**Kick-off: driverless reach truck, 1.5 t**

Warehouse customers want pallets moved and racked at night without drivers, in aisles that people also use. We will build a driverless reach truck for them: a middle-priced product, about 200 a year. Processes and suppliers are open.

**Work**
- Rated load 1,500 kg, centred 600 mm ahead of the fork face.
- Pallets are 1,000 mm wide and 1,200 mm deep, with entries 100 mm high, and take forks 680 mm over their outsides. They also stand on the floor, side by side, with no room for a truck's legs between them.
- Fork height at least 2,700 mm.
- Lift at least 80 mm/s loaded.
- Travel at least 1.3 m/s loaded and 1.8 m/s empty.
- Seven hours of mixed work on one charge.

**Room**
- At most 2,400 mm long with the forks drawn in, and 1,350 mm wide.
- Turning radius at most 1,500 mm, load apart.
- Doors and mezzanines: at most 2,800 mm high with the forks anywhere up to 1,200 mm.
- At most 2,600 kg empty, for the goods lift.

**Site**
- Dry indoor halls with level concrete floors.
- No wires or tracks in the floor. Goods hide the walls up to 2,000 mm, so the truck must find its position from what is visible above that.
- It docks by itself at existing charging stations: 24 V, 100 A, contacts centred 189 mm above the floor.

**Standards and safety**
- Stability to ISO 22915-3: rated load, full height and full reach, on a 4 % slope.
- Fork mounting to ISO 2328 class 2, so that customers can exchange forks.
- It must detect people and stop before touching them, whichever way it travels.

## Design

The floor pallets settle the layout. Support legs find no room beside them, so the fork face has to travel past the legs' ends. I put the load axle 1,330 mm behind the bumper. The legs end at 1,448, and the fork face moves from 1,002 to 1,452. That is a reach of 450 mm, with 4 mm to spare.

I move the whole mast on rollers inside the legs. The alternative is a fixed mast with scissor arms behind the forks. If the folded scissors take 300 mm, the truck grows from 2,152 to 2,452 mm, over the limit.

**Keeping it on its wheels**

At full reach the load hangs 1,452 + 600 − 1,330 = 722 mm beyond the load axle, a moment of 1,500 × 0.722 = 1,083 kg m. I estimate the truck's own moment at 1,500 kg m, so weight belongs in the nose. Ten 50 mm steel plates stand as pillars under the drive deck, two more stand upright behind the drive wheel, and sixteen surround the traction motor on tie rods. Plasma-cut plate needs no pattern at 200 trucks a year, and is denser than cast iron where room is short.

Masts, legs and tyres give, and move the load about 52 mm outward. The drive wheel then keeps (1,500 − 1,500 × 0.774) / 1.11 = 305 kg. That is enough to creep on, so the controller allows only creeping with the mast out or up.

The reach carriage runs on four Ø112 combined rollers, 300 mm apart along the legs. The payload alone puts 14,715 × 997 / 300 / 2 = 24.5 kN on each roller at the fork end, and the mast's weight brings it to about 28 kN. On 33 mm of tread that is a contact pressure of about 740 MPa. S355 begins to yield beneath its surface at about 635, so the channels will roll in, and their wear has to be tested. A cylinder of bore 40 and rod 30 moves the carriage. At 14 MPa it pulls 550 mm² × 14 = 7.7 kN, against about 1.3 kN of rolling drag and a 4 % slope.

**Lifting under a low ceiling**

A single-stage mast fails at once: the carriage's upper roller sits 461 mm above the forks, so at 2,700 it would need rails to about 3,200. A plain two-stage mast can pass, but only with short rails. Its inner rails rise by half the fork lift, 567 mm with the forks at 1,200, so they may end no higher than 2,233 mm when down. With outer rails of the same height, only about 670 mm are left between the inner rails' guide rollers at 2,700. I want 1,150, because the same play then leans the mast far less, and the slope leaves little margin.

So the lift has two steps. A central cylinder of bore 60 first raises a crosshead with two chain sheaves, and 930 mm of stroke gives 1,860 at the forks. Then two Ø30 rams raise the inner mast by 1,075. From 65 mm that makes 3,000.

Pressure sets the order. With estimated masses the central cylinder needs (2 × 1,733 + 26) × 9.81 / 2,827 = 12.1 MPa. The side rams need 1,898 × 9.81 / 1,414 = 13.2 MPa, so they wait. Each ram bears 9.9 kN at 14 MPa, and 11.3 kN at the relief valve's 16. Even taken as a bare Ø30 rod over its whole 2,307 mm, it buckles only at about 15 kN.

The pump unit gives 8.5 L/min at 14 MPa, or 100 mm/s at the forks in both steps. That is 1.98 kW of oil from a 2.2 kW motor, which leaves little for losses; the pump's maker has to confirm that it is enough.

The carriage's rollers stand 361 mm apart, and the payload loads each with 14,715 × 689 / 361 / 2 = 14.0 kN, measured from the chains' pull. On 25 mm of tread that is about 730 MPa, so the inner rails will roll in too. The inner mast's free top leans on two greased bronze pads. I estimate 11 kN on them at the worst height, and 14.3 MPa in the rams with that friction, against a relief valve at 16.

**One wheel that drives and steers**

Driven load wheels would have good grip. But beside an 85 mm wheel the width limit leaves 188 mm in a leg, and the traction motor is 295 long. Laid lengthwise, it would need a bevel drive in each leg. One steered drive wheel under the nose needs one motor, and at 90° the truck turns about the middle of its load axle. I draw the bumper's front as an arc about that point, so the nose sweeps 1,330 mm and no more.

Rolling drag at 2 % of 3,860 kg is 757 N, or 96 N m at the Ø254 wheel. The 2.5 kW motor and 20:1 gearbox give 150 N m rated and 400 peak.

Standing still, the empty truck puts about 1,650 kg on this wheel. Scrubbing a 100 mm wide tyre takes 0.6 × 16,200 × 0.025 = 243 N m. The steering motor gives 270 through its 80:1 reducer and a 20:100 gear pair. The drive hangs in a slewing bearing under a 50 mm deck. The bearing's seat and the gearmotor's bore are milled in one set-up, which fixes the gears' 180 mm centres.

**Making it**

At this volume I avoid tools wherever I can. Plates are laser-cut, or plasma-cut at 50 mm, and welded. Mast and leg rails are sawn channel. Cylinders are built from tube with turned ends, and their rods are cut from chromed bar. The white nose cover is thermoformed ABS, which needs one mould, draft and a trimmed edge. The status lenses are printed. I buy the drive unit, slewing bearing, rollers, chains, forged forks, pump, battery, controllers and sensors.

**Lines that move**

Hoses and the mast cable cross to the reach carriage in an energy chain of R150. The free-lift hose hangs in a loop of R90 from the reach carriage to the inner mast, with the fork cables nested inside it. The three traction leads hang in a slack loop behind the motor, so that steering to ±95° doesn't pull them.

**Assembly and service**

The painted chassis stands on blocks while the drive is offered up from below. Tank and pump are piped while the battery's well is empty, then weights and battery go in. The reach carriage rolls in from the legs' ends. The mast is built up complete, craned in, shimmed and bolted. Electrics, sensors, console and cover close the job. For service the cover comes off with four screws, and the battery lifts out by two eyes once its two screws and the roof plate are out and the leads above it are laid aside.

**Verdicts**

- Rated load: to be tested. The oil pressure suffices by calculation but peaks at 14.3 MPa, and the rollers press the S355 rails beyond first yield. If the rolled tracks don't settle, the rails need a harder steel.
- Pallets: the forks fit, with their lowered tips at 90 mm and 680 over both. Floor pallets clear the legs by only 4 mm on paper, which the welded frames' tolerances can use up. The wheel cheeks, which end the legs, must be cut back to the channels' ends at 1,437; then to be tested.
- Fork height: met, 3,000 mm.
- Lift speed: 100 mm/s by pump flow; to be tested where the pressure peaks.
- Travel: 1.5 m/s loaded and 2.0 empty by calculation; to be tested.
- Length, width and turning radius: met at 2,152, 1,197 over the backrest's bolts, and 1,330 mm.
- Height: met, 2,476 mm. The backrest rises above that only once the forks pass 1,362.
- Mass: adding up the pieces gives about 2,360 kg, which I enter as nominal. That is under 2,600; to be weighed.
- Seven hours: 24 V × 210 Ah / 7 h allows 720 W on average. What the mixed work draws still has to be added up; to be tested.
- Navigation: met for height, as the lidar looks out above 2,360 mm. The mast and its lifting lugs shade about 35° either side of straight back, and whether it finds its position with that gap is to be tested.
- Charging: the contacts fit, centred at 189 mm for 24 V and 100 A. Docking is to be tested, and each station must bridge the plate's two short contacts, or the charging contactor stays open. Whether the existing ones do, and take the battery's charge permit by radio, is still to be asked of the buyer; if not, the truck's charging circuit must change.
- Stability: I estimate tipping at 4.3 % against the 4 % asked. That is thin, and must be proved on a tilting platform. If it fails, the nose needs more plates, for which the mass limit leaves about 240 kg.
- ISO 2328 class 2: met for the hooks and the 407 mm carriage. But exchange forks need a dropped shank, with the blade's top 270 mm below the carriage, as ordinary ones stop short of the floor. This stays open until the buyer says whether customers can use such forks; otherwise the carriage must come lower, and be narrow enough to sink between the legs.
- People, nose first: two safety scanners watch 3.0 m ahead at 2.0 m/s. Stopping takes 0.15 × 2.0 + 2.0² / (2 × 0.83) = 2.7 m; to be tested.
- People, forks first: missed. Only the fork-tip sensors look that way, and they are no personnel protection. I limit the speed to 0.3 m/s, and the site must keep people out of the racking zone. As people share these aisles, safety scanners must also look rearward, and to the sides where the load swings in turns, and stop the truck, and it isn't released before that stop has passed its test, empty and loaded. The model doesn't have these scanners. The load wheels fill the legs' ends, and a lowered load hides what is behind it. So I still have to work out where the scanners can see past both, how high the load must ride for that, and which fields let the forks enter a pallet and yet stop the truck for a person.
- Price: not costed; parts and work must be priced before release.

design.py (build123d, millimetres) builds the pieces and their assembly, and ends with product, the parts list, where each made piece names the folder of its shop programs. Its other words: bodies: what moves as one, the first standing still; joins: how the copies of a body hold; joints: a tree, each at 0 in the pose drawn; stops: copies that meet at the end of a range; loops: pins that close a linkage; couples: gears, screws, belts and cables; rolls: how it runs on the floor; springs: their two ends; cables: drawn only; order: each copy with the way it comes from, and how far; show: about six seconds of the product at work; along: threaded on before the wire is fixed; carries: the load of its use; yearly: how many are made in a year; spec: the ratings, loads, sizes and flows of such a product; drives: what moves each axis; tools: tool points with their payload; unit: two parts of one bought reducer or screw. Part 1 of 6:

FILE: design.py
"""Driverless reach truck, 1.5 t: nose toward -y, bumper front at y = 0, pendant on +x."""
import functools
import math

from build123d import *


# ---- Axes and pose
STEER_Y, STEER_RANGE = 220, 95
DRIVE_D, DRIVE_W = 254, 100
AXLE_Y, TRACK, LOAD_D, LOAD_W = 1330, 905, 210, 85
GROUND = 65                                   # ground clearance, and the lowest fork height
REACH, REACH_OUT = 450, 40
RAM_STROKE, RAM_UP = 930, 93                  # the chains double this at the forks
MAST_STROKE = 1075
LIFT = 2 * RAM_UP

# ---- Body
FRONT_R, CORNER_R, WALL = 1100, 70, 3
COVER_DRAFT = 2                               # the sides open toward the rear, so that the cover leaves its tool
# height, half width, front, how far the inner face's corner lies below the outer one's (in walls), and how far its blend runs each way
COVER_ROWS = [(240, 392, 48, 0, 0), (367, 392, 48, 0.3, 14), (400, 372, 49, 0.3, 16), (965, 352, 59, 0.33, 22), (1000, 349, 84, 0.33, 8), (1230, 343, 86, 0, 0)]
COVER_LOW, COVER_SLOPE, COVER_TOP, COVER_REAR, EAR_REAR, EAR_TOP = 308, 6, 1183, 312, 391, 362
COVER_NECK = [(215, 1000), (270, 1005), (305, 1014), (345, 1026)]                      # x, z of the edge under the lenses
COVER_SHOULDER, NECK_REAR = [(152, 1026, 6), (184, 1136), (200, 1150)], 145       # y, z of the edge beside the console
COVER_BACK = [(COVER_REAR, COVER_TOP), (COVER_REAR, 985), (234, 952, 12), (234, 642, 12), (COVER_REAR, 551), (COVER_REAR, EAR_TOP, 8), (365, EAR_TOP), (EAR_REAR, 338)]
COVER_SCREWS = [(289, 1081), (358, 330)]
TRIM_T, TRIM_OVER, TRIM_LIP, TRIM_Z = 2.5, 8, 9, (605, 1000)
CONSOLE_HALF, CONSOLE_FRONT, CONSOLE_REAR, CONSOLE_LOW, CONSOLE_CREASE = 334, 90, 314, 960, 1175
CONSOLE_DRAFT, CONSOLE_LEAN, CONSOLE_TOP, CONSOLE_SLOPE = 1, 23, (151, 1243), 13
TRAY_Z, TRAY_HALF, TRAY_REAR = 1212, 238, 210
CONSOLE_SCREWS, STOP_AT = [(205, 975), (285, 975)], (218, 1213)
SCREEN_W, SCREEN_H, SCREEN_TILT, SCREEN_AT = 200, 140, 40, (187, 1262)
LENS_TURN, LENS_T, LENS_LEAF = 35, 7, [(238, 1018), (316, 1030), (362, 1072), (374, 1140), (304, 1100)]
LENS_BEADS, LENS_BEAD, LENS_BEAD_STEP = 6, (292, 1050), (11, 11)

# ---- Chassis
HEAVY, SIDE_X, SIDE_T, BULKHEAD_Y, FACE_Y, REAR_Y = 50, 350, 20, 316, 336, 493
FLOOR_TOP, BODY_TOP, ROOF_Z, SHELF_Z, SHELF_T = GROUND + HEAVY, 1343, 1277, 760, 10
SKIRT_T, SKIRT_FRONT, SKIRT_X, SKIRT_TOP, SEAM_X, SKIRT_CORNER = 6, 52, 388, 312, 197, 66
BALLAST_X, BALLAST_Y, BALLAST_UNDER, BALLAST_OVER, BALLAST_ON_TOP = (228, 340), (140, 490), 5, 4, 4
TIE_RODS, TIE_ROD_L, CHARGE_WAY = [(275, 150), (275, 215)], 475, (190, 104)
FLOOR_WEIGHT_W, FLOOR_WEIGHT_H, FLOOR_WEIGHTS = 300, 200, 2
DECK_Z = FLOOR_TOP + BALLAST_UNDER * HEAVY
DECK_TOP = DECK_Z + HEAVY
CHANNEL_H, CHANNEL_W, CHANNEL_T, CHANNEL_X, CHANNEL_END = 140, 50, 14, 402, 1437
LEG_T, LEG_FRONT, LEG_SIDE, LEG_TOP = 12, 134, [(545, 235), (484, 1222)], GROUND + CHANNEL_H
GUARD_X, GUARD_CUT, GUARD_T, GUARD_SCREWS, SCANNER_AT = 562, 32, 3, [(454, 103), (454, 164)], (525, 165)
FENDER_R, FENDER_T = 118, 6
STUB_FLANGE, STUB_T, STUB_GROOVE, STUB_SLANT = 150, 20, 8, 38      # the load axle's flange, and the bevels for its weld
BUMPER_X, BUMPER_CORNER, BUMPER_END, BUMPER_Z, BUMPER_T = 582, 50, 690, GROUND + LEG_T, 6
BUMPER_SCREWS = [(555, y) for y in (262, 451, 640)]
CHARGE_Z, CHARGE_W, CHARGE_H, CHARGE_SCREWS = 189, 212, 124, [(x, z) for x in (-60, 60) for z in (-50, 50)]
PAD_W, PAD_H, PAD_T, PAD_FRONT = 232, 140, 25, 40
BUTTON_Y, BUTTON_Z, SWITCH_X = 268, (700, 760, 830, 900), 330.5
PUMP_X, PUMP_Y, PUMP_SCREWS, PORT_Y, PORT_Z = 275, 418, [(235, 1005), (315, 1005)], 462, (995, 1035)
TANK_X, TANK_Y, TANK_H, TANK_SCREWS, TANK_PORTS = (130, 222), (175, 416), 335, [(117, 190), (117, 350)], [(169, 401), (148, 401)]
TANK_PORT_SIZES = [(22, 16), (18, 10)]        # spigot and bore for the DN16 suction hose and for the return
BATTERY_X, BATTERY_H, BATTERY_SCREWS = (-345, 130), 410, [(-270, 1140), (55, 1140)]
BATTERY_EYES, BATTERY_PLUG = [(-310, 418), (95, 418)], (-200, 440, 1228)
PANEL_T, PANEL_HALF, PANEL_Z = 6, 280, (790, 1195)
PANEL_SCREWS = [(x, z) for x in (-268, 268) for z in (847, 1183)]
# name: x, z, width, height, depth
UNITS = {"traction": (-175, 898, 165, 120, 70), "pump": (175, 898, 150, 120, 60), "steering": (-207, 1056, 120, 90, 45), "main": (-47, 1129, 190, 125, 50), "safety": (87, 1129, 72, 125, 85),
         "relay": (-205, 1140, 100, 60, 75), "main contactor": (-42, 898, 90, 96, 75), "charge contactor": (48, 898, 76, 90, 75), "fuse": (20, 984, 110, 40, 40), "minus": (-160, 984, 220, 36, 30),
         "converter": (-75, 1035, 130, 55, 35), "radio": (190, 1145, 110, 65, 28), "horn": (205, 812, 70, 36, 45),
         "steering fuse": (-195, 812, 80, 36, 40), "control fuse": (-105, 812, 80, 36, 40), "charge fuse": (125, 812, 80, 36, 40)}
# name: how many studs, their pitch and their thread. A lug is 24 wide on 70 mm2, 19 on 35 and 14 on 25; no stud takes more than two
STUDS = {"traction": (5, 28, 8), "pump": (3, 36, 8), "steering": (4, 22, 6), "main contactor": (2, 36, 10), "charge contactor": (2, 28, 8), "fuse": (2, 56, 10), "minus": (6, 32, 10),
         "converter": (2, 30, 5), "horn": (2, 20, 4), "steering fuse": (2, 30, 6), "control fuse": (2, 30, 6), "charge fuse": (2, 30, 6)}
# name: what each of its keyed sockets is for
SOCKETS = {"traction": ["enable", "bus", "brake", "encoder"], "pump": ["enable", "bus"], "steering": ["encoder", "bus"], "main contactor": ["coil"], "charge contactor": ["coil", "read-back"],
           "main": ["camera", "battery", "steering", "traction", "screen", "safety", "radio", "lidar", "reach", "supply", "pump", "horn", "pendant", "board"],
           "safety": ["left stop", "right stop", "main", "relay", "left scanner", "right scanner", "angle", "edge", "speed", "supply"], "relay": ["pump", "valves", "safety", "traction", "contactor"],
           "converter": ["main", "horn", "safety", "radio", "board"], "radio": ["main", "supply", "left antenna", "right antenna"]}
STUD_H, SOCKET_H, SOCKET_PITCH = 22, 6, 20
BOARD_AT, BOARD_W, BOARD_H, BOARD_HOLES = (195, 1045), 140, 100, [(x, y) for x in (-65, 65) for y in (-45, 45)]
DUCT_Y, DUCT_TOP, DUCT_SCREWS, GUSSET_AT, HOME_AT = 437, 875, [*((425, z) for z in range(323, 682, 179)), (449, 832), (449, 862)], (405, 539), (420, 790)
BOARD_PLUGS = {"supply": (-44, -40), "bus": (-22, -40), "inputs": (10, -40), "buttons": (46, -40), "stop": (-52, 38), "mast": (-26, 38), "valves": (2, 38), "lamps": (24, 38), "status": (46, 38), "charge": (58, -14)}

# ---- Drive and steering
MODULE, RING_TEETH, PINION_TEETH, GEAR_Z, GEAR_W, BACKLASH = 3, 100, 20, 302, 25, 0.25
PINION_X = -MODULE * (RING_TEETH + PINION_TEETH) / 2
NECK_D, NECK_TOP, LAYSHAFT_X, HELICAL_RATIO, BEVEL_RATIO = 200, 425, 80, 3, 20 / 3
RING_SCREWS = [(112 * math.cos(math.radians(a)), 112 * math.sin(math.radians(a))) for a in range(60, 301, 48)]
SLEW_D, SLEW_SEAT, PILOT_D, CAM_R, CAM_T = 290, 2, 80, 112, 12
SLEW_SCREWS = [(135 * math.cos(math.radians(a)), 135 * math.sin(math.radians(a))) for a in range(30, 360, 60)]
MOTOR_SCREWS = [(x, y) for x in (-64, 64) for y in (-64, 64)]
MOTOR_SHAFT, MOTOR_SPIGOT, MOTOR_KEY_Z, INPUT_D = (19, 40), (130, 3.5), (-36, -8), 35      # IEC 60072 shaft 19 x 40 with its key 6 x 6, and the flange's spigot
GEARMOTOR_SCREWS = [(x, y) for x in (-36, 36) for y in (-36, 36)]
WHEEL_SCREWS = [(45 * math.cos(math.radians(a)), 45 * math.sin(math.radians(a))) for a in range(0, 360, 72)]
CAP_SCREWS = [(x, y) for x in (-48, 48) for y in (-48, 48)]
TERMINAL_Z, PHASE_PITCH, PHASE_OUT = (225, 285), 20, 100      # the traction motor's terminal box, and where its three leads leave its underside
PHASE_RUN_X, PHASE_RUN_Z, PHASE_LOOP_Z = -150, 705, 570       # the leads' run under the shelf, and the centre of their hanging loop

# ---- Sensor frame
POST, POST_X, POST_Y, POST_TOP, HEAD_Z, HEAD_T = 40, 135, 284, 2160, 2250, 4
FOOT_T, FOOT_SCREWS = 12, [(x, 1298) for x in (-169, -60, 60, 169)]
LIDAR_Y, LEVEL_T, LEVEL_GAP, CAMERA_Z, LAMP_Z = 217, 20, 14, 2122, 2146
LEVEL_SCREWS, LIDAR_SCREWS, LEVEL_FEET = [(0, 42), (-42, -38), (42, -38)], [(0, -40), (-38, 38), (38, 38)], [(-44, 0), (44, 0)]

# ---- Reach carriage and mast
REACH_X, REACH_SIDE_T, REACH_T, REACH_BASE, REACH_ROLLERS, FRAME_Y = 328, 20, 25, 72, (645, 945), 765
MAST_Y, MAST_FOOT, MAST_TOP, FOOT_PLATE_T = 903, REACH_BASE + REACH_T + 20, 2467, 20
OUTER_X, OUTER_H, OUTER_W, INNER_X, INNER_H, INNER_W, RAIL_T = 308, 130, 50, 272, 100, 40, 12
OUTER_FRONT, INNER_FRONT, INNER_Z = MAST_Y - OUTER_H / 2, MAST_Y - INNER_H / 2, (125, 2462)
MAST_ROLLERS, MAST_SCREW_Y, PAD_Z, PAD_PITCH = (190, 1340), 858, (280, 825), 70
BRACE_Z, BRACE_X, BRACE_Y, BRACE_BAR, BRACE_DEEP = (1830, 2126), 273, 780, 30, 20
MID_TIE_Z, TOP_TIE_Z, TOP_TIE_Y, TIE_HALF, YOKE_Z = (1103, 1182), (2296, 2362), 697, 250, 1125
PASSING = 8                                   # room where the fork carriage passes a cylinder's collar; the inner mast's ties have 7 there, and 12 at the brace bars
SHIM_T, MAST_SHIMS, PAD_SHIMS = 0.5, 4, 3     # as many shims go in as take up each gap: 2 at a mast pad and 1.5 behind a wear pad, if all is to size
WEAR_W, WEAR_L, WEAR_T, WEAR_LEAD, WEAR_Z, WEAR_SCREWS, SEAT_W, SEAT_T = 20, 120, 8, (1, 15), 2395, [(0, -40), (0, 40)], 22, 5
# A block in the head of each inner rail stands 8 over the carriage's upper roller at full lift, and keeps it in if the chains go slack
TOP_STOP_W, TOP_STOP_H, TOP_STOP_T, TOP_STOP_SCREWS = 70, 30, 15, [(-18, 0), (18, 0)]
ROLLER_PLAY, SIDE_PLAY = 0.4, 0.25            # rollers are picked in steps of 0.3 to suit their rail; an eccentric axle sets each side roller
# Combined rollers: outside diameter, width, gap to the plate, from the plate to the rail's web, hub, the weld-in pin's diameter and length
REACH_ROLLER, MAST_ROLLER, FORK_ROLLER = (112 - ROLLER_PLAY, 35, 3, 40, 50, 50, 19), (106 - ROLLER_PLAY, 20, 2, 24, 40, 24.8, 11), (76 - ROLLER_PLAY, 27, 4, 33, 40, 40, 19)
SIDE_ROLLER_D, SIDE_ROLLER_W, SIDE_AXLE_D = 20, 14, 8
# The free-lift hose and the two fork cables hang in nested loops, each long enough for the whole stroke, from a clamp on the loop guide to one on the inner mast
LOOP_Y, LOOP_FIXED, LOOP_MOVING, LOOP_LINES, GUIDE_Y, GUIDE_T = 814, (100, 835), (-80, 270), (0, 30, 42), 800, 4
LOOP_Z = 245                                  # the centre of the loops' half circles with the mast down; it rises by half of the mast's lift
JUNCTION_AT = (265, 775)

# ---- Cylinders (bore, rod, length of piston)
SMALL, LARGE = (40, 30, 30), (60, 45, 60)
BARREL_T, BASE_L, SPIGOT_L, GLAND_L, COLLAR_L, SOCKET_L, PORT_AT = 5, 45, 5, 72, 54, 22, 33
LIFT_Y, SIDE_RAM_X, RAM_FOOT = 890, 169, 170
SADDLE_D = LARGE[0] + 2 * BARREL_T + 1        # the free-lift barrel's seat in the yoke
REACH_RAM_X, REACH_RAM_Z, REACH_PIN_Y, EYE_L = 192, 150, 110, 35
SIDE_RAM_TOP = MAST_FOOT + BASE_L + SPIGOT_L + SMALL[2] + MAST_STROKE + GLAND_L + 5
REACH_ROD_END = REACH_PIN_Y + EYE_L + BASE_L + SPIGOT_L + SMALL[2] + REACH + GLAND_L + 5 + REACH_OUT

# ---- Crosshead, chains, fork carriage
SHEAVE_Z, SHEAVE_D, SHEAVE_X, CHAIN_H, CHAIN_W, PULLEY_X = 1362 + RAM_UP, 110, 58, 15, 22.8, 111
CROSSHEAD_W, CROSSHEAD_D, CROSSHEAD_Z, CROSSHEAD_BORE = 75, 60, (-75, 72), 30.03
CHAIN_GUARD_T, GUARD_SCREW_X = 5, 13
ROD_SEAT, ROD_SOCKET = -40, LARGE[1] + 0.1    # the rod stands 35 deep in the crosshead, which so bears the whole load on one chain
SHEAVE_GAP, ANCHOR_L, TAKE_UP = 24.5, 130, 50 # ISO 4347 asks 1.05 x the chain's width; the carriage's anchors take up 3 % of wear
CHAIN_R, PULLEY_R, PULLEY_GROOVES = (SHEAVE_D + CHAIN_H) / 2 + 0.2, 54, (PULLEY_X - 8.5, PULLEY_X + 8.5)
CARRIAGE_Y, CARRIAGE_T, CARRIAGE_HALF, CARRIAGE_Z = 972, 15, 570, 335 + LIFT
CARRIAGE_H, LIP = 407, 13                     # ISO 2328 class 2 carriage
HOOK_GAP, HOOK_PLAY = 16, 1                   # ISO 2328 class 2 hooks: their throat, and the lower one's play under its bar
CHEEK_X, CHEEK_T, FORK_ROLLERS, END_T = 207, 20, (-170, 191), 12
BACKREST_TOP, BACKREST_KNEE, BACKREST_T, BACKREST_W, BACKREST_RAIL, BACKREST_SCREWS = 1365, 1250, 8, 40, (1050, 1095), (60, 195, 320)
BACKREST_LOOP_X = -340
FORK_T, FORK_W, FORK_L, FORK_SPREAD = 40, 110, 1150, 680
FORK_X, FORK_BACK, FORK_TOP = (FORK_SPREAD - FORK_W) / 2, CARRIAGE_Y + 2 * CARRIAGE_T, GROUND + LIFT
FORK_RISE = 25
FLAP_AT, FLAP_SWING, FLAP_OVER, FLAP_T = (FORK_T / 2, 205), 12, 2, 15      # from the shank's back and the blade's top

# ---- Energy chain and pipes
LINK_PITCH, LINK_W, LINK_H, LINK_X, LINK_START = 52, 100, 44, 430, (500, 836)
LINK_R = 150                                  # the chain closes to 295 between its ends; with the mast in they are 322 apart
LINK_TURNS = [0] * 6 + [k * 180 / 11 for k in range(1, 11)] + [180] * 5         # each link's angle from hanging straight down
PIPE_D, PIPE_T, PIPE_R, PIPE_X, VALVE_Y, VALVE_Z = 12, 1.5, 24, (415, 450), 785, (897, 929)
PIPE_LEG = 36 + PIPE_R                        # a 12L cutting ring and its nut need 33 of straight pipe before a bend
BRACKET_SCREW_Z, BRACKET_SCREW_Y, STAND_SCREW_Y = (761, 791), 795, 745
STAND_W, STAND_T, STAND_Z, PIPE_CLAMP_T, PIPE_CLAMP_X = 40, 5, (746, 950), 15, 370

# ---- Pendant
PENDANT_AT, PENDANT_TILT, HOLDER_T, HOLDER_SCREWS = (380, 376, 1032), 18, 3, [(338, 988), (414, 988)]

UP, DOWN, RIGHT, LEFT, BACK, AHEAD = (Vector(v) for v in [(0, 0, 1), (0, 0, -1), (1, 0, 0), (-1, 0, 0), (0, 1, 0), (0, -1, 0)])
SIDES = (1, -1)
PITCH = {3: 0.5, 4: 0.7, 5: 0.8, 6: 1, 8: 1.25, 10: 1.5, 12: 1.75, 14: 1.5, 16: 2, 20: 2.5}     # M14 is the fine ISO 9974 port thread
CLEAR = {3: 3.4, 4: 4.5, 5: 5.5, 6: 6.6, 8: 9, 10: 11, 12: 13.5, 16: 17.5, 20: 22}
SUNK_HEAD = 2.24                              # an ISO 10642 head, in diameters


# ======================================================================== places and features
def sin(a): return math.sin(math.radians(a))
def cos(a): return math.cos(math.radians(a))
def tan(a): return math.tan(math.radians(a))


def aim(at, way, x_way=None):
    """A place whose z points that way."""
    return Plane(origin=tuple(at), z_dir=tuple(way), x_dir=x_way and tuple(x_way)).location


def side(x):
    """For a plate drawn in the truck's y and z, from x toward +x."""
    return aim((x, 0, 0), RIGHT, BACK)


def sides(x, t):
    return [side(x), side(-x - t)]


def across(y):
    """For a plate drawn in the truck's x and z, from y toward the nose."""
    return aim((0, y, 0), AHEAD, RIGHT)


def levels(z, t):
    """For a plate drawn in plan on the +x side, and its twin turned over."""
    return [Pos(0, 0, z), Pos(0, 0, z + t) * Rot(0, 180, 0)]


def mirrored(points):
    """A half outline and its mirror image about x = 0."""
    flip = lambda p: [(-p[0][0], p[0][1])] if isinstance(p, list) else (-p[0], *p[1:])
    return [*points, *(flip(p) for p in reversed(points) if isinstance(p, list) or p[0])]


def outline(points, plane=Plane.XY):
    """A face through (x, y) or (x, y, corner radius); [(x, y)] between two corners is the middle of an arc."""
    edges = []
    for k, p in enumerate(points):
        if not isinstance(p, list):
            q, r = points[(k + 1) % len(points)], points[(k + 2) % len(points)]
            edges.append(Edge.make_three_point_arc(p[:2], q[0], r[:2]) if isinstance(q, list) else Edge.make_line(p[:2], q[:2]))
    face = Face(Wire(edges))
    for x, y, radius in (p for p in points if len(p) == 3):
        face = face.fillet_2d(radius, [face.vertices().sort_by_distance((x, y, 0))[0]])
    return plane * (face if face.normal_at().Z > 0 else -face)


def oblong(x0, x1, y0, y1, r=0, plane=Plane.XY):
    return outline([(x, y, r) if r else (x, y) for x, y in [(x0, y0), (x1, y0), (x1, y1), (x0, y1)]], plane)


def block(x0, x1, y0, y1, z0, z1, r=0, mode=Mode.ADD):
    extrude(oblong(x0, x1, y0, y1, r, Plane.XY.offset(z0)), z1 - z0, mode=mode)


def boss(at, way, d, length, mode=Mode.ADD):
    add(Solid.make_cylinder(d / 2, length, Plane(origin=tuple(at), z_dir=tuple(way))), mode=mode)


def hole(at, way, d, depth):
    boss(at, way, d, depth, Mode.SUBTRACT)


def holes(d, points, depth=60):
    """Through a plate."""
    add([Solid.make_cylinder(d / 2, depth + 1, Plane((x, y, -1))) for x, y in points], mode=Mode.SUBTRACT)


def window(face, depth=60):
    extrude(face, depth, mode=Mode.SUBTRACT)


def tapped(at, way, d, depth, core=0):
    """A blind thread, with its core hole three pitches deeper."""
    hole(at, way, d, depth)
    hole(at, way, round(d - PITCH[d] + 0.01, 1), core or depth + 3 * PITCH[d])


def turn(profile, at=(0, 0, 0), way=UP, mode=Mode.ADD):
    """Revolves (radius, height) corners."""
    add(aim(at, way) * Solid.revolve(outline(profile, Plane.XZ), 360, Axis.Z), mode=mode)


def ring(bore, d, z0, z1, edge=0.5):
    """The profile of a ring with broken edges."""
    a, b = bore / 2, d / 2
    return [(a, z0 + edge), (a + edge, z0), (b - edge, z0), (b, z0 + edge), (b, z1 - edge), (b - edge, z1), (a + edge, z1), (a, z1 - edge)]


def hexagon(flats, z0, z1, mode=Mode.ADD):
    extrude(outline([(flats / 2 / cos(30) * cos(a), flats / 2 / cos(30) * sin(a)) for a in range(0, 360, 60)], Plane.XY.offset(z0)), z1 - z0, mode=mode)


def channel(height, width, t):
    """A stock channel with its back on the x axis, open toward +y."""
    h = height / 2
    return outline(mirrored([(h, 0), (h, width), (h - t, width), (h - t, t)]))


def neutral(t, radius):
    return 0.38 if radius <= t else 0.43 if radius <= 3 * t else 0.5


def allowance(t, radius, angle):
    return math.radians(abs(angle)) * (radius + neutral(t, radius) * t)


def setback(t, radius, angle=90):
    """From a bend's outer sharp corner to its line in the flat."""
    return (radius + t) * tan(abs(angle) / 2) - allowance(t, radius, angle) / 2


def fold(blank, t, bends):
    """Folds a flat blank, outermost bend first. A bend is (from, to, angle, inner radius); its flange lies to the right of the line."""
    for a, b, angle, radius in bends:
        a, line, wide = Vector(a), Vector(b) - Vector(a), allowance(t, radius, angle)
        out = line.normalized().cross(UP)
        room = lambda start, length: Solid.make_box(length, line.length, 4000, Plane(a + out * start - UP * 2000, out, UP))
        axis = Axis(a - out * wide / 2 + UP * (t + radius if angle > 0 else -radius), -line if angle > 0 else line)
        roots = [f for f in Compound(blank.intersect(room(-wide / 2, wide)).solids()).faces() if f.normal_at().dot(out) < -0.999]
        flange = [s.translate(-out * wide).rotate(axis, abs(angle)) for s in blank.intersect(room(wide / 2, 3000)).solids()]
        blank = blank.cut(room(-wide / 2, 3000)).solid().fuse(*[Solid.revolve(f, abs(angle), axis) for f in roots], *flange, tol=1e-4).clean().solid()
    return blank


def gear(teeth):
    """An involute outline of 20 degrees, with a tooth on +x."""
    pitch = MODULE * teeth / 2
    base, tip, root = pitch * cos(20), pitch + MODULE, pitch - 1.25 * MODULE
    involute = lambda r: math.tan(a := math.acos(min(base / r, 1))) - a
    half = lambda r: math.degrees((math.pi * MODULE / 2 - BACKLASH) / 2 / pitch + involute(pitch) - involute(r))
    low = max(base, root)
    points = []
    for k in range(teeth):
        at = lambda r, s, a=360 * k / teeth: (r * cos(a + s * half(r)), r * sin(a + s * half(r)))
        foot = lambda s: [at(root, s)] if root < base else []
        points += [*foot(-1), at(low, -1), [at((low + tip) / 2, -1)], at(tip, -1), at(tip, 1), [at((low + tip) / 2, 1)], at(low, 1), *foot(1)]
    return outline(points)


# ======================================================================== cover and console
def plan(z, half, front, rear, draft, inset=0):
    """The nose's outline: a wide arc, two corners and two sides."""
    r, cx, last = CORNER_R - inset, half - CORNER_R, 90 - draft
    cy = front + FRONT_R - math.sqrt((FRONT_R - CORNER_R) ** 2 - cx ** 2)
    first = math.degrees(math.asin(cx / (FRONT_R - CORNER_R)))
    on = lambda a: (cx + r * sin(a), cy - r * cos(a))
    right = [on(first), [on((first + last) / 2)], on(last), (on(last)[0] + (rear - on(last)[1]) * tan(draft), rear)]
    return outline([*mirrored(right), [(0, front + inset)]], Plane.XY.offset(z))


@functools.cache
def cover_body(inset=0, rear=EAR_REAR):
    """Straight walls, with a blend at each row between them."""
    rows = [Vector(z - inset * drop, half, front) for z, half, front, drop, _ in COVER_ROWS]
    section = lambda row: plan(*row, rear, COVER_DRAFT, inset).outer_wire()
    bands, start = [], rows[0]
    for before, row, after, (*_, run) in zip(rows, rows[1:], rows[2:], COVER_ROWS[1:]):
        a, b = (row + (other - row) * (run / abs(other.X - row.X)) for other in (before, after))
        bands += [[start, a], [a, (a + b + row * 2) / 4, b]]
        start = b
    faces = [face for band in [*bands, [start, rows[-1]]] for face in Shell.make_loft([section(row) for row in band]).faces()]
    return Solid(Shell([*faces, Face(section(rows[0])), Face(section(rows[-1]))]))


def skin(body, y, z, s):
    """Point and outward normal on that side of a cover."""
    return max(body.find_intersection_points(Axis((0, y, z), (s, 0, 0))), key=lambda hit: s * hit[0].X)


def cover_side():
    """The cover's outline, seen from the side."""
    low = lambda y: (y, COVER_LOW - (y - COVER_ROWS[0][2]) * tan(COVER_SLOPE))
    return [low(0), (0, COVER_SHOULDER[0][1]), *COVER_SHOULDER, *COVER_BACK, low(EAR_REAR)]


@functools.cache
def make_cover():
    with BuildPart() as part:
        add(cover_body())
        add(cover_body(WALL, EAR_REAR + 10), mode=Mode.SUBTRACT)
        extrude(outline(cover_side(), Plane.YZ), 500, both=True, mode=Mode.INTERSECT)
        extrude(outline(mirrored([*COVER_NECK, (COVER_NECK[-1][0], COVER_TOP)]), Plane.XZ), -NECK_REAR, mode=Mode.SUBTRACT)
        for at, out in (skin(cover_body(), y, z, s) for y, z in COVER_SCREWS for s in SIDES):
            hole(at + out, -out, 9.5, 2 * WALL)
    return part.part


def make_edge_trim(s):
    """Clips over the cover's edge, round the notch for the buttons."""
    top, upper, lower, bottom = COVER_BACK[1:5]
    beyond = lambda a, b: (2 * b[0] - a[0], 2 * b[1] - a[1])
    notch = outline([beyond(upper, top), upper, lower, beyond(lower, bottom)])
    with BuildPart() as part:
        add(cover_body(-TRIM_T))
        add(cover_body(WALL + TRIM_T, EAR_REAR + 10), mode=Mode.SUBTRACT)
        extrude(Plane.YZ * Face(notch.outer_wire().offset_2d(TRIM_OVER)), 500, dir=RIGHT * s, mode=Mode.INTERSECT)
        extrude(Plane.YZ * Face(notch.outer_wire().offset_2d(-TRIM_LIP)), 500, dir=RIGHT * s, mode=Mode.SUBTRACT)
        block(-500, 500, 0, COVER_REAR - 6, *TRIM_Z, mode=Mode.INTERSECT)
        add(make_cover(), mode=Mode.SUBTRACT)
    return part.part


@functools.cache
def console_body(inset=0):
    """Runs on past the console's lower and rear edges."""
    low, tall = CONSOLE_LOW - 30, 130
    row = lambda z, lean: plan(z, CONSOLE_HALF, CONSOLE_FRONT, CONSOLE_REAR + 30, 0, lean).outer_wire()
    lean = (CONSOLE_CREASE - CONSOLE_LOW) * tan(CONSOLE_DRAFT)
    crease = CONSOLE_CREASE - inset * tan((CONSOLE_DRAFT + CONSOLE_LEAN) / 2)
    with BuildPart() as part:
        add(Solid.make_loft([row(low, inset - 30 * tan(CONSOLE_DRAFT)), row(crease, lean + inset), row(crease + tall, lean + inset + tall * tan(CONSOLE_LEAN))], ruled=True))
        slope = Vector(0, -sin(CONSOLE_SLOPE), cos(CONSOLE_SLOPE))
        split(bisect_by=Plane(Vector(0, *CONSOLE_TOP) - slope * inset, RIGHT, slope), keep=Keep.BOTTOM)
        fillet([e for e in part.faces().sort_by(Axis(Vector(), slope))[-1].edges() if e.center().Y < CONSOLE_REAR + 29], 9 - inset)
        grown = inset * tan((90 - CONSOLE_LEAN) / 2)
        tray = lambda up, out: oblong(-TRAY_HALF - out, TRAY_HALF + out, 0, TRAY_REAR + out, 14 + out, Plane.XY.offset(TRAY_Z - inset + up)).outer_wire()
        hollow = Solid.make_loft([tray(0, grown), tray(80, grown + 80 * tan(CONSOLE_LEAN))], ruled=True)
        add(hollow, mode=Mode.SUBTRACT)
        if not inset:
            rim = [e for e in part.edges(Select.NEW) if e.center().Y < CONSOLE_REAR]
            fillet(rim, WALL)
    return part.part.solid()


def lens_plane(s):
    """Looks at a lens square on; its x runs outward on the +x side."""
    return Plane((0, 0, 0), (cos(LENS_TURN), s * sin(LENS_TURN), 0), (s * sin(LENS_TURN), -cos(LENS_TURN), 0))


def on_lens(s, u, z, inset=0):
    """Point and normal on the console, or that far inside it, seen square on to a lens."""
    view = lens_plane(s)
    return max(console_body(inset).find_intersection_points(Axis(view.from_local_coords((s * u, z)), view.z_dir)), key=lambda hit: hit[0].dot(view.z_dir))


def lamp_seat(s): return on_lens(s, 328, 1072)


POD_SCREWS = [(x, y) for x in (-92, 92) for y in (165, 195)]


def make_console():
    with BuildPart() as part:
        add(console_body())
        add(console_body(WALL), mode=Mode.SUBTRACT)
        block(-400, 400, 0, CONSOLE_REAR, CONSOLE_LOW, BODY_TOP, mode=Mode.INTERSECT)
        for s in SIDES:
            for d, (at, out) in [(22.5, skin(console_body(), *STOP_AT, s)), (22.5, lamp_seat(s)), *((7, (Vector(s * CONSOLE_HALF, y, z), RIGHT * s)) for y, z in CONSOLE_SCREWS)]:
                hole(at + out * 2, -out, d, 3 * WALL)
        for d, x, y in [(24, 0, 185), *((4.5, x, y) for x, y in POD_SCREWS)]:
            hole((x, y, TRAY_Z + 1), DOWN, d, 2 * WALL)
    return part.part


def make_lens(s):
    tip, low, knee, top, back = ((s * u, z) for u, z in LENS_LEAF)
    with BuildPart() as part:
        add(console_body(-LENS_T))
        extrude(outline([tip, low, [knee], top, [back]], lens_plane(s)), 400, both=True, mode=Mode.INTERSECT)
        block(-400, 400, 0, 200, CONSOLE_LOW, BODY_TOP, mode=Mode.INTERSECT)
        add(console_body(-0.2), mode=Mode.SUBTRACT)
        for k in range(LENS_BEADS):                   # a row of beads spreads the lamp's light
            at, out = on_lens(s, *(a + k * step for a, step in zip(LENS_BEAD, LENS_BEAD_STEP)), -LENS_T)
            add(aim(at - out * 5, out) * Solid.revolve(outline([(0, 4), (5.7, 4), [(3.5, 6.1)], (0, 7)], Plane.XZ), 360, Axis.Z))
        at, out = lamp_seat(s)
        hole(at - out * 2, out, 30, 6)                # room for the lamp's head
    return part.part


def make_lens_right(): return make_lens(1)
def make_lens_left(): return make_lens(-1)


SCREEN = aim((0, *SCREEN_AT), (0, -sin(SCREEN_TILT), cos(SCREEN_TILT)), RIGHT)
SCREEN_SCREWS = [(x, y) for x in (-92, 92) for y in (-25, 60)]


def make_screen_pod():
    face = Plane(SCREEN)
    low, high = (face.from_local_coords((0, v, -6)) for v in (-SCREEN_H / 2 + 3, SCREEN_H / 2 + 3))
    with BuildPart() as part:
        extrude(outline([(low.Y, TRAY_Z), (low.Y, low.Z), (high.Y, high.Z, 6), (high.Y + 45, 1262), (high.Y + 45, TRAY_Z)], Plane.YZ), SCREEN_W / 2 + 6, both=True)
        add(console_body(-0.1), mode=Mode.SUBTRACT)
        for up in (0, 48.5):                          # clears the tray's formed corner and rim
            hole((-SCREEN_W, TRAY_REAR + up * tan(CONSOLE_LEAN), TRAY_Z + up), RIGHT, 6, 2 * SCREEN_W)
        extrude(oblong(-83, 83, -48, 62, 5, face), -26, mode=Mode.SUBTRACT)
        inside = [(low.Y + 5, TRAY_Z - 1), (low.Y + 5, low.Z - 1), (high.Y, high.Z - 7), (high.Y + 38, 1262), (high.Y + 38, TRAY_Z - 1)]
        extrude(outline(inside, Plane.YZ), 84, both=True, mode=Mode.SUBTRACT)
        for x, y in POD_SCREWS:
            hole((x, y, TRAY_Z), UP, 3.2, 13)
        for x, y in SCREEN_SCREWS:
            hole(face.from_local_coords((x, y)), -face.z_dir, 2.3, 19)
    return part.part


def make_screen():
    with BuildPart() as part:
        block(-SCREEN_W / 2, SCREEN_W / 2, -SCREEN_H / 2, SCREEN_H / 2, -6, 0, 6)
        block(-81, 81, -46, 60, -22, -6, 4)
        block(-77, 77, -43, 47, -1, 0, mode=Mode.SUBTRACT)
        for x, y in SCREEN_SCREWS:
            hole((x, y, 0), DOWN, 3.2, 6)
    return part.part


def make_screen_glass():
    with BuildPart() as part:
        block(-77, 77, -43, 47, -1, -0.2)
    return part.part


# ======================================================================== chassis
SKIRT_R = FRONT_R - (SKIRT_FRONT - COVER_ROWS[0][2])
SKIRT_CENTRE, SKIRT_KNEE = Vector(0, SKIRT_FRONT + SKIRT_R), Vector(SKIRT_X - SKIRT_CORNER, 170)
SEAM_ANGLE = math.degrees(math.asin(SEAM_X / SKIRT_R))
def outward(angle): return Vector(sin(angle), -cos(angle))
SEAM = SKIRT_CENTRE + outward(SEAM_ANGLE) * SKIRT_R
SKIRT_ANGLE = math.degrees(math.acos(SKIRT_CORNER / (SEAM - SKIRT_KNEE).length) - math.atan2((SKIRT_KNEE - SEAM).X, (SKIRT_KNEE - SEAM).Y))
SKIRT_FLAT, SKIRT_LEAD = math.sqrt((SEAM - SKIRT_KNEE).length ** 2 - SKIRT_CORNER ** 2), 8
NOSE_ANGLE = SEAM_ANGLE - math.degrees((SKIRT_LEAD + 0.55) / SKIRT_R)
BUMPER_TABS = [aim(Vector(s * (p := SEAM + outward(SKIRT_ANGLE + 90) * 95 + outward(SKIRT_ANGLE) * 15).X, p.Y, BUMPER_Z), DOWN, outward(s * SKIRT_ANGLE)) for s in SIDES]
def xy(v): return (v.X, v.Y)


def skirt_line(out, last=90):
    """The skirt's right half in plan, that far outside it, from the seam round the corner."""
    on = lambda a: xy(SKIRT_KNEE + outward(a) * (SKIRT_CORNER + out))
    return [xy(SEAM + outward(SEAM_ANGLE) * out), on(SKIRT_ANGLE), [on((SKIRT_ANGLE + last) / 2)], on(last)]


def make_floor():
    inside = -SKIRT_T - 0.1
    with BuildPart() as part:
        half = [*skirt_line(inside), (SKIRT_X + inside, BULKHEAD_Y - 2), (SIDE_X, BULKHEAD_Y - 2), (SIDE_X, REAR_Y)]
        extrude(outline([*mirrored(half), [(0, SKIRT_FRONT - inside)]]), HEAVY)
        window(outline([(165, 0), (165, STEER_Y), [(0, STEER_Y + 165)], (-165, STEER_Y), (-165, 0)]))       # room for the steered wheel
    return part.part


BUFFERS, ROOF_SCREWS, REACH_ENCODER = [(s * 335, 135) for s in SIDES], [(x, REAR_Y + HEAVY / 2) for x in (-300, 0, 300)], (-120, 260)


def make_rear_bulkhead():
    with BuildPart() as part:
        extrude(oblong(-SIDE_X, SIDE_X, GROUND, ROOF_Z), HEAVY)
        window(oblong(REACH_RAM_X - 42, REACH_RAM_X + 42, FLOOR_TOP, 275, 15))                              # reach cylinder and its hose
        holes(CLEAR[10], PUMP_SCREWS + BATTERY_SCREWS)
        holes(13, [(REACH_ENCODER[0] - 70, REACH_ENCODER[1])])
        for x, z in BUFFERS:
            tapped((x, z, 0), UP, 8, 14)
        for s in SIDES:
            tapped((REACH_ENCODER[0] + s * 43, REACH_ENCODER[1], 0), UP, 5, 10)
        for x, y in ROOF_SCREWS:
            tapped((x, ROOF_Z, HEAVY / 2), AHEAD, 6, 12)
    return part.part


GROMMET_AT, MAST_CABLE, PENDANT_SOCKET = (484, 1221), (440, 925), (385, 858)


def make_side_plate(pendant_side):
    with BuildPart() as part:
        extrude(outline([(BULKHEAD_Y, GROUND), (REAR_Y + HEAVY, GROUND), (REAR_Y + HEAVY, ROOF_Z + 3, 8), (482, ROOF_Z + 3, 10), (382, BODY_TOP, 20), (BULKHEAD_Y, BODY_TOP)]), SIDE_T)
        holes(34, [(356, 1311)])                      # lifting eye
        if pendant_side:
            window(oblong(GROMMET_AT[0] - 50, GROMMET_AT[0] + 2, GROMMET_AT[1] - 18, GROMMET_AT[1] + 18, 14))
            window(oblong(PORT_Y - 16, PORT_Y + 16, PORT_Z[0] - 16, PORT_Z[1] + 16, 15))
            holes(24, [MAST_CABLE, PENDANT_SOCKET])
            holes(6, HOLDER_SCREWS + DUCT_SCREWS)
    return part.part


def make_side_plate_right(): return make_side_plate(True)
def make_side_plate_left(): return make_side_plate(False)


def make_grommet():
    with BuildPart() as part:
        extrude(oblong(-26, 26, -18, 18, 14), -12)
        extrude(oblong(-31, 31, -23, 23, 18), 4)
        holes(9, [(-10, 0), (10, 0)])
    return part.part


def make_round_grommet():
    return make_round([(9, -SIDE_T), (12, -SIDE_T), (12, 0), (16, 0), (16, 4), (12, 8), (9, 8)])


def make_small_grommet():
    return make_round([(7, -6), (9, -6), (9, 0), (12, 0), (12, 1), (10, 2), (7, 2)])


SWITCH_SCREWS = [(304, z) for z in (790, 945)]


def make_front_bulkhead():
    with BuildPart() as part:
        extrude(oblong(-SIDE_X, SIDE_X, SHELF_Z, BODY_TOP), FACE_Y - BULKHEAD_Y)
        for x in (-200, 0, 200):                      # cable ways
            window(oblong(x - 45, x + 45, 1205, 1255, 20))
        holes(12, FOOT_SCREWS)
        holes(6, PANEL_SCREWS + [(s * x, z) for x, z in SWITCH_SCREWS for s in SIDES])
    return part.part


def make_shelf():
    with BuildPart() as part:
        extrude(oblong(-SIDE_X, SIDE_X, FACE_Y, REAR_Y), SHELF_T)
        window(oblong(140, 195, 385, 475, 15))
        window(oblong(312, 340, 370, 460, 10))
    return part.part


def make_roof():
    with BuildPart() as part:
        extrude(oblong(1 - SIDE_X, SIDE_X - 1, FACE_Y + 1, REAR_Y + HEAVY, 4), 3)
        for s in SIDES:
            window(oblong(s * POST_X - 15, s * POST_X + 15, FACE_Y - 10, FACE_Y + 35, 8))
        holes(CLEAR[6], ROOF_SCREWS)
    return part.part


def make_edge_guard():
    with BuildPart() as part:
        block(-15, 15, -10, 35, 0, 3, 8)
        for z in (-2, 3):
            block(-19, 19, -10, 39, z, z + 2, 12)
        block(-12, 12, -20, 32, -2, 5, 5, Mode.SUBTRACT)
        block(-20, 20, -20, 2, -2, 5, mode=Mode.SUBTRACT)
    return part.part


def strip(x0, x1, y0, y1, t):
    return Solid.extrude(oblong(x0, x1, y0, y1), UP * t)


def bend_at(x, y0, y1, angle, radius, flange=1):
    """A bend along y whose flange lies toward +x, or with flange = -1 toward -x."""
    return (*[(x, y0), (x, y1)][::flange], angle, radius)


PAD_ANGLE, PAD_LOW = math.degrees(math.asin((PAD_W / 2 + 0.1) / (SKIRT_R - SKIRT_T))), CHARGE_Z - PAD_H / 2 - 0.1

def nose_panel_flat():
    radius, high = SKIRT_R - SKIRT_T, SKIRT_TOP - GROUND
    arc, half = allowance(SKIRT_T, radius, 2 * NOSE_ANGLE), allowance(SKIRT_T, radius, PAD_ANGLE)
    with BuildPart() as flat:
        block(-SKIRT_LEAD, arc + SKIRT_LEAD, 0, high, 0, SKIRT_T)
        window(oblong(arc / 2 - half, arc / 2 + half, PAD_LOW - GROUND, 2 * CHARGE_Z - PAD_LOW - GROUND, 0.5))
    roll = lambda x, angle: bend_at(x, 0, high, -angle, radius - (SKIRT_T + 1) / math.radians(angle))      # rolled in three passes, flat at the window's edges
    beside = (arc / 2 - half) / 2
    return flat.part.solid(), SKIRT_T, [roll(arc - beside, NOSE_ANGLE - PAD_ANGLE), roll(arc / 2, 2 * PAD_ANGLE), roll(beside, NOSE_ANGLE - PAD_ANGLE)]


NOSE_PANEL = aim(SKIRT_CENTRE + outward(-NOSE_ANGLE) * (SKIRT_R - SKIRT_T) + UP * GROUND, outward(-NOSE_ANGLE), outward(90 - NOSE_ANGLE))
CHARGE_WIRES = [(s * 85, 0) for s in SIDES]


def make_nose_panel(): return fold(*nose_panel_flat())


SKIRT_LEADS, HEAD_LEAD = (70, 38), (0, 287)


def corner_panel_flat():
    radius, half = SKIRT_CORNER - SKIRT_T, (SKIRT_TOP - GROUND) / 2
    arc = allowance(SKIRT_T, radius, 90 - SKIRT_ANGLE)
    with BuildPart() as flat:
        block(0, SKIRT_FLAT + arc + EAR_REAR - SKIRT_KNEE.Y, -half, half, 0, SKIRT_T)
        holes(18, [(SKIRT_FLAT + arc + SKIRT_LEADS[0], s * SKIRT_LEADS[1]) for s in SIDES])                                      # scanner and edge leads
    return flat.part.solid(), SKIRT_T, [bend_at(SKIRT_FLAT + arc / 2, -half, half, SKIRT_ANGLE - 90, radius)]


def make_corner_panel(): return fold(*corner_panel_flat())


def flipped(v, s): return Vector(s * v.X, v.Y, v.Z)
CORNER_PANELS = [aim(flipped(SEAM - outward(SKIRT_ANGLE) * SKIRT_T + UP * (SKIRT_TOP + GROUND) / 2, s), flipped(outward(SKIRT_ANGLE), s), flipped(outward(SKIRT_ANGLE + 90), s)) for s in SIDES]
CHANNEL_Y, STOP_T = REAR_Y + HEAVY, 20


def make_reach_channel(s):
    with BuildPart() as part:
        extrude(channel(CHANNEL_H, CHANNEL_W, CHANNEL_T), CHANNEL_END - CHANNEL_Y)
        hole((-s * CHANNEL_H / 2, CHANNEL_T + 15, CHANNEL_END - STOP_T / 2 - CHANNEL_Y), RIGHT * s, CLEAR[10], CHANNEL_T)
    return part.part


def make_reach_channel_right(): return make_reach_channel(1)
def make_reach_channel_left(): return make_reach_channel(-1)


def make_reach_stop():                                # keeps the carriage in while its cylinder is off
    top = CHANNEL_H - 2 * CHANNEL_T - 0.5
    with BuildPart() as part:
        extrude(oblong(-14.5, 14.5, -top, 0, 2), STOP_T)
        tapped((0, 0, STOP_T / 2), AHEAD, 10, 22)
    return part.part


def make_buffer():
    with BuildPart() as part:
        turn([(0, -12), (4, -12), (4, 0), (14, 0), (14, 9), (11, 12), (0, 12)])
    return part.part


LEG_WAY = (Vector(LEG_SIDE[1]) - Vector(LEG_SIDE[0])).normalized()
def leg_side(y): return (LEG_SIDE[0][0] + (y - LEG_SIDE[0][1]) * LEG_WAY.X / LEG_WAY.Y, y)
def fender_y(z, radius=FENDER_R + 0.1): return AXLE_Y - math.sqrt(radius ** 2 - (z - LOAD_D / 2) ** 2)
SCANNER_SCREWS = [(SCANNER_AT[0] + s * 14, SCANNER_AT[1]) for s in SIDES]


def leg_outline(outer):
    first = math.degrees(math.acos((SKIRT_KNEE.Y - LEG_FRONT) / (SKIRT_CORNER + 0.5)))
    on = lambda a: xy(SKIRT_KNEE + outward(a) * (SKIRT_CORNER + 0.5))
    return outline([on(90), [on((90 + first) / 2)], on(first), (GUARD_X - GUARD_CUT - 2, LEG_FRONT), (GUARD_X, LEG_FRONT + GUARD_CUT + 2), *outer, (CHANNEL_X, outer[-1][1]), (CHANNEL_X, CHANNEL_Y),
                    (SIDE_X + SIDE_T, CHANNEL_Y), (SIDE_X + SIDE_T, EAR_REAR + 1), (SKIRT_X + 0.5, EAR_REAR + 1)])


LEG_BEVEL, LEG_EDGE = 4, [leg_side(LEG_SIDE[0][1] + 10), leg_side(AXLE_Y)]


def leg_top_blank():
    with BuildPart() as part:
        extrude(leg_outline([(GUARD_X, 222), LEG_SIDE[0], leg_side(fender_y(LEG_TOP - LEG_T))]), LEG_T)
        holes(CLEAR[5], SCANNER_SCREWS)
        holes(5, HOME_SCREWS)
    return part.part


def make_leg_top():
    """Its outer edge is bevelled on both faces: above as the leg's soft edge, below for the weld to the web."""
    start, end = map(Vector, LEG_EDGE)
    with BuildPart() as part:
        add(leg_top_blank())
        for z, s in ((0, 1), (LEG_T, -1)):
            extrude(outline([(1, z - s), (-LEG_BEVEL - 1, z - s), (1, z + s * (LEG_BEVEL + 1))], Plane(start, LEG_NORMAL, -LEG_WAY)), (end - start).length, dir=LEG_WAY, mode=Mode.SUBTRACT)
    return part.part


def make_leg_sole():
    with BuildPart() as part:
        extrude(leg_outline([(GUARD_X, BUMPER_END, 10), leg_side(BUMPER_END + 25), leg_side(fender_y(GROUND + LEG_T))]), LEG_T)
        holes(5, BUMPER_SCREWS)
    return part.part


def make_leg_web():
    low, high = GROUND + LEG_T, LEG_TOP - LEG_T
    end = lambda z: ((fender_y(z, FENDER_R + 1.3) - LEG_SIDE[0][1]) / LEG_WAY.Y, z)
    with BuildPart() as part:
        extrude(outline([(0, low), end(low), [end((low + high) / 2)], end(high), (0, high)]), LEG_T)
    return part.part


LEG_NORMAL = LEG_WAY.cross(UP)
LEG_WEBS = [aim(Vector(LEG_SIDE[0]) - LEG_NORMAL * LEG_T, LEG_NORMAL, LEG_WAY), aim(flipped(Vector(LEG_SIDE[0]), -1), -flipped(LEG_NORMAL, -1), flipped(LEG_WAY, -1))]


def make_leg_nose():
    with BuildPart() as part:
        extrude(oblong(384, 470, GROUND + LEG_T, LEG_TOP - LEG_T), LEG_T)
        holes(8, GUARD_SCREWS)
    return part.part


def make_leg_weight(): return make_bar(120, 100, 285)      # counterweight in the leg's root
def make_floor_weight(): return make_plate(FLOOR_WEIGHT_W, FLOOR_WEIGHT_H, HEAVY)      # counterweight behind the drive wheel
def make_leg_gusset(): return make_bar(70, 90, 84)


def make_duct():
    with BuildPart() as part:
        block(0, 25, -25, 25, 0, DUCT_TOP - LEG_TOP - 20, 3)
        block(2, 23, -23, 23, 0, DUCT_TOP, 1, Mode.SUBTRACT)
        for y, z in DUCT_SCREWS:
            hole((25, y - DUCT_Y, z - LEG_TOP - 20), LEFT, CLEAR[6], 25)
            hole((25, y - DUCT_Y, z - LEG_TOP - 20), LEFT, 10.2, 2)
    return part.part


HOME_SCREWS = [(HOME_AT[0], HOME_AT[1] + s * 17) for s in SIDES]


def make_home_switch():
    with BuildPart() as part:
        block(-15, 15, -25, 25, 0, 25, 3)
        holes(CLEAR[5], [(0, s * 17) for s in SIDES])
    return part.part


def make_wheel_cheek():
    low, room = GROUND - LOAD_D / 2, STUB_FLANGE / 2 + 6      # the weld round the stub axle's flange fills this gap
    outer, inner = (math.sqrt(r ** 2 - low ** 2) for r in (FENDER_R, room))
    with BuildPart() as part:
        extrude(outline([(-outer, low), (-inner, low), [(0, room)], (inner, low), (outer, low), [(0, FENDER_R)]]), FENDER_T)
    return part.part


FENDER_W, FENDER_FROM, FENDER_ARC = 84, 16, 135


def fender_flat():
    radius = FENDER_R - FENDER_T
    arc = allowance(FENDER_T, radius, FENDER_ARC)
    return strip(-7, arc + 7, -FENDER_W / 2, FENDER_W / 2, FENDER_T), FENDER_T, [bend_at(arc / 2, -FENDER_W / 2, FENDER_W / 2, -FENDER_ARC, radius)]


def make_fender(): return fold(*fender_flat())


FENDER_OUT = Vector(0, -cos(FENDER_FROM), -sin(FENDER_FROM))
FENDERS = [aim(Vector(s * (CHANNEL_X + FENDER_T + FENDER_W / 2), AXLE_Y, LOAD_D / 2) + FENDER_OUT * (FENDER_R - FENDER_T), FENDER_OUT, (0, -sin(FENDER_FROM), cos(FENDER_FROM))) for s in SIDES]


def make_cover_lug(reach, t):
    with BuildPart() as part:
        extrude(oblong(-15, reach, -15, 15, 2), t)
        holes(6, [(0, 0)])
    return part.part


def make_upper_lug(): return make_cover_lug(26.4, 12)
def make_lower_lug(): return make_cover_lug(15, 25)


def on_skin(body, y, z, out=0, inward=False):
    """Places on both sides of a cover, that far out of its face."""
    return [aim(at + n * out, -n if inward else n, BACK - n * n.Y) for at, n in (skin(body, y, z, s) for s in SIDES)]


def make_bumper_tab():
    with BuildPart() as part:
        extrude(oblong(-15, 12, -20, 20, 2), BUMPER_T)
        holes(5, [(0, 0)])
    return part.part


def make_charging_pad():
    with BuildPart() as part:
        extrude(oblong(-PAD_W / 2, PAD_W / 2, -PAD_H / 2, PAD_H / 2, 2), PAD_T)
        holes(17, CHARGE_WIRES)
        for x, z in CHARGE_SCREWS:
            tapped((x, z, PAD_T), DOWN, 5, 15)
    return part.part


def make_charging_plate():
    with BuildPart() as part:
        block(-CHARGE_W / 2, CHARGE_W / 2, -CHARGE_H / 2, CHARGE_H / 2, 0, 15, 5)
        holes(CLEAR[5], CHARGE_SCREWS)
        holes(4, [(0, -50), (-12, 0), (0, 50)])
    return part.part


def make_contact(length):
    with BuildPart() as part:
        block(-length / 2, length / 2, -10, 10, 0, 3, 6)
        chamfer(part.faces().sort_by(Axis.Z)[-1].edges(), 1.5)
        turn([(4.5, 2), (5.5, 2), (5.5, 3), (4.5, 3)], mode=Mode.SUBTRACT)        # the flush head of its screw
        hexagon(4, 1, 3, Mode.SUBTRACT)
    return part.part


def make_pedestal_plate():                            # counterweight, welded in under the drive deck
    x0, wide = BALLAST_X[0], SKIRT_X - 16
    with BuildPart() as part:
        extrude(outline([(x0, 130, 5), (x0 + 17, 130, 5), (x0 + 17, 96, 5), (332, 118), (wide, 158), (wide, 200, 5), (344, 200, 6), (344, 262, 6), (wide, 262, 5), (wide, BULKHEAD_Y - 6, 5),
                         (SIDE_X, BULKHEAD_Y - 6, 5), (SIDE_X, REAR_Y), (x0, REAR_Y)]), HEAVY)
    return part.part


def charge_way(s=1):
    """The slot in which a charging lead rises."""
    return oblong(s * CHARGE_WAY[0] - 12, s * CHARGE_WAY[0] + 12, 0, CHARGE_WAY[1] + 12, 8)


def make_weight(side_x, corner_y, rear):              # half a horseshoe round the traction motor
    room, bar = 126, 168
    inner = math.sqrt(room ** 2 - (STEER_Y - bar) ** 2)
    with BuildPart() as part:
        extrude(outline([(1, 64), [(150, 74.5)], (300, 107), (side_x, corner_y), (side_x, rear, 10), (BALLAST_X[0], rear, 10), (BALLAST_X[0], bar, 5), (inner, bar),
                         [(room * sin(30), STEER_Y - room * cos(30))], (1, STEER_Y - room)]), HEAVY)
        window(charge_way())
        holes(CLEAR[20], TIE_RODS)
    return part.part


def make_ballast(): return make_weight(BALLAST_X[1], *BALLAST_Y)
def make_top_weight(): return make_weight(322, 125, 245)
def make_pump_ledge(): return make_bar(20, 20, 120)   # the pump unit stands on it while its screws go in
REST_T, REST_H = 10, 20


def make_cover_rest():                                # four stand on the skirt's edge, so that the cover stays when its screws are out
    with BuildPart() as part:
        extrude(oblong(-12, 12, -REST_H / 2, REST_H / 2, 2), REST_T)
    return part.part


def cover_rests():
    z, radius, centre = SKIRT_TOP + REST_H / 2, FRONT_R - WALL - 0.05, Vector(0, COVER_ROWS[0][2] + FRONT_R)
    return [*on_skin(cover_body(), 215, z, -WALL, True), *(aim(centre + outward(s * 7) * radius + UP * z, -outward(s * 7), outward(s * 7 + 90)) for s in SIDES)]


def switch_panel_flat(s):
    t, low, high = 4, 625, 990
    line = BULKHEAD_Y - setback(t, t)
    with BuildPart() as flat:
        extrude(outline([(190, low, 6), (line + 42 - setback(t, t), low), (line + 42 - setback(t, t), high), (190, high, 6)]), t)
        holes(22.5, [(BUTTON_Y, z) for z in (BUTTON_Z if s > 0 else BUTTON_Z[-1:])])
    return flat.part.solid(), t, [bend_at(line, low, high, -90 * s, t)]


def make_switch_panel(s):
    with BuildPart() as part:
        add(fold(*switch_panel_flat(s)))
        holes(4, CONSOLE_SCREWS, 4)
        for x, z in SWITCH_SCREWS:
            hole((BULKHEAD_Y, z, 2 + s * (x - SWITCH_X + 2)), LEFT, CLEAR[6], 4)
    return part.part


def make_switch_panel_right(): return make_switch_panel(1)
def make_switch_panel_left(): return make_switch_panel(-1)


# ======================================================================== bumper and corner scanners
def bumper_line(inset):
    """The right half of the bumper in plan, from the front arc's end rearward."""
    cx = BUMPER_X - BUMPER_CORNER
    first = math.degrees(math.asin(cx / (AXLE_Y - BUMPER_CORNER)))
    on = lambda a: xy(Vector(cx, AXLE_Y - (AXLE_Y - BUMPER_CORNER) * cos(first)) + outward(a) * (BUMPER_CORNER - inset))
    return [on(first), [on((first + 90) / 2)], on(90), (BUMPER_X - inset, BUMPER_END)]


def bumper_band(outer, inner, rear=BUMPER_END):
    with BuildSketch() as band:
        add(outline([*mirrored(bumper_line(outer)), [(0, outer)]]))
        add(outline([*mirrored([*bumper_line(inner)[:-1], (BUMPER_X - inner, rear + 1)]), [(0, inner)]]), mode=Mode.SUBTRACT)
    return band.sketch.face()


def make_bumper_rail():
    room = [*skirt_line(1, 52), (500, LEG_FRONT - 5, 10), (547, 176, 10), (547, BUMPER_END + 1)]
    with BuildPart() as part:
        extrude(outline([*mirrored(bumper_line(10)), [(0, 10)]]), BUMPER_T)
        window(outline([*mirrored(room), [(0, SKIRT_FRONT - 1)]]))
        holes(CLEAR[5], [(s * x, y) for x, y in BUMPER_SCREWS for s in SIDES] + [xy(tab.position) for tab in BUMPER_TABS])
    return part.part


def make_contact_edge():
    with BuildPart() as part:
        extrude(bumper_band(0, 18), 32)
        fillet([e for e in part.edges().filter_by(Plane.XY) if e.distance_to(outline([*mirrored(bumper_line(9)), [(0, 9)]]).translate(UP * e.center().Z)) > 8], 11)
        extrude(bumper_band(9.9, 19).translate(UP * 20.9), BUMPER_T + 0.2, mode=Mode.SUBTRACT)
    return part.part


def guard_flat(s):
    back, low, high = setback(GUARD_T, GUARD_T, 45), 123, LEG_TOP - 3
    first = GUARD_X - GUARD_CUT + GUARD_T * tan(22.5) - back
    second = first + GUARD_CUT / cos(45) + 2 * GUARD_T * tan(22.5) - 2 * back
    shape = [(440, 88, 6), (468, 88, 6), (468, low, 3), (second + 56, low, 4), (second + 56, high, 4), (440, high, 6)]
    with BuildPart() as flat:
        extrude(outline([(s * x, *rest) for x, *rest in shape]), GUARD_T)
        holes(CLEAR[8], [(s * x, z) for x, z in GUARD_SCREWS])
    return flat.part.solid(), GUARD_T, [bend_at(s * x, low, high, -45, GUARD_T, s) for x in (second, first)]


def make_guard_right(): return fold(*guard_flat(1))
def make_guard_left(): return fold(*guard_flat(-1))


def make_scanner():
    """Looks along the corner's diagonal, from as far forward as its guard allows: the two fields meet 150 ahead of the bumper."""
    with BuildPart() as part:
        extrude(oblong(-25, 25, -25, 25, 12).rotate(Axis.Z, 45), -70)
        turn([(0, -70), (24, -70), (21, -106), (0, -106)])
        for s in SIDES:
            hole((s * 14, 0, 0), DOWN, 5, 12)
    return part.part


# ======================================================================== load wheels
HUB_D, WHEEL_X, WHEEL_BEARINGS, WHEEL_BEARING_W = 170, TRACK / 2 - LOAD_W / 2, (18, 48), 18
STUB_FOOT = Plane((0, GROUND - LOAD_D / 2, STUB_T), RIGHT, (0, sin(STUB_SLANT), cos(STUB_SLANT)))
def on_axle(out): return [aim((s * (WHEEL_X + out), AXLE_Y, LOAD_D / 2), RIGHT * s, BACK) for s in SIDES]
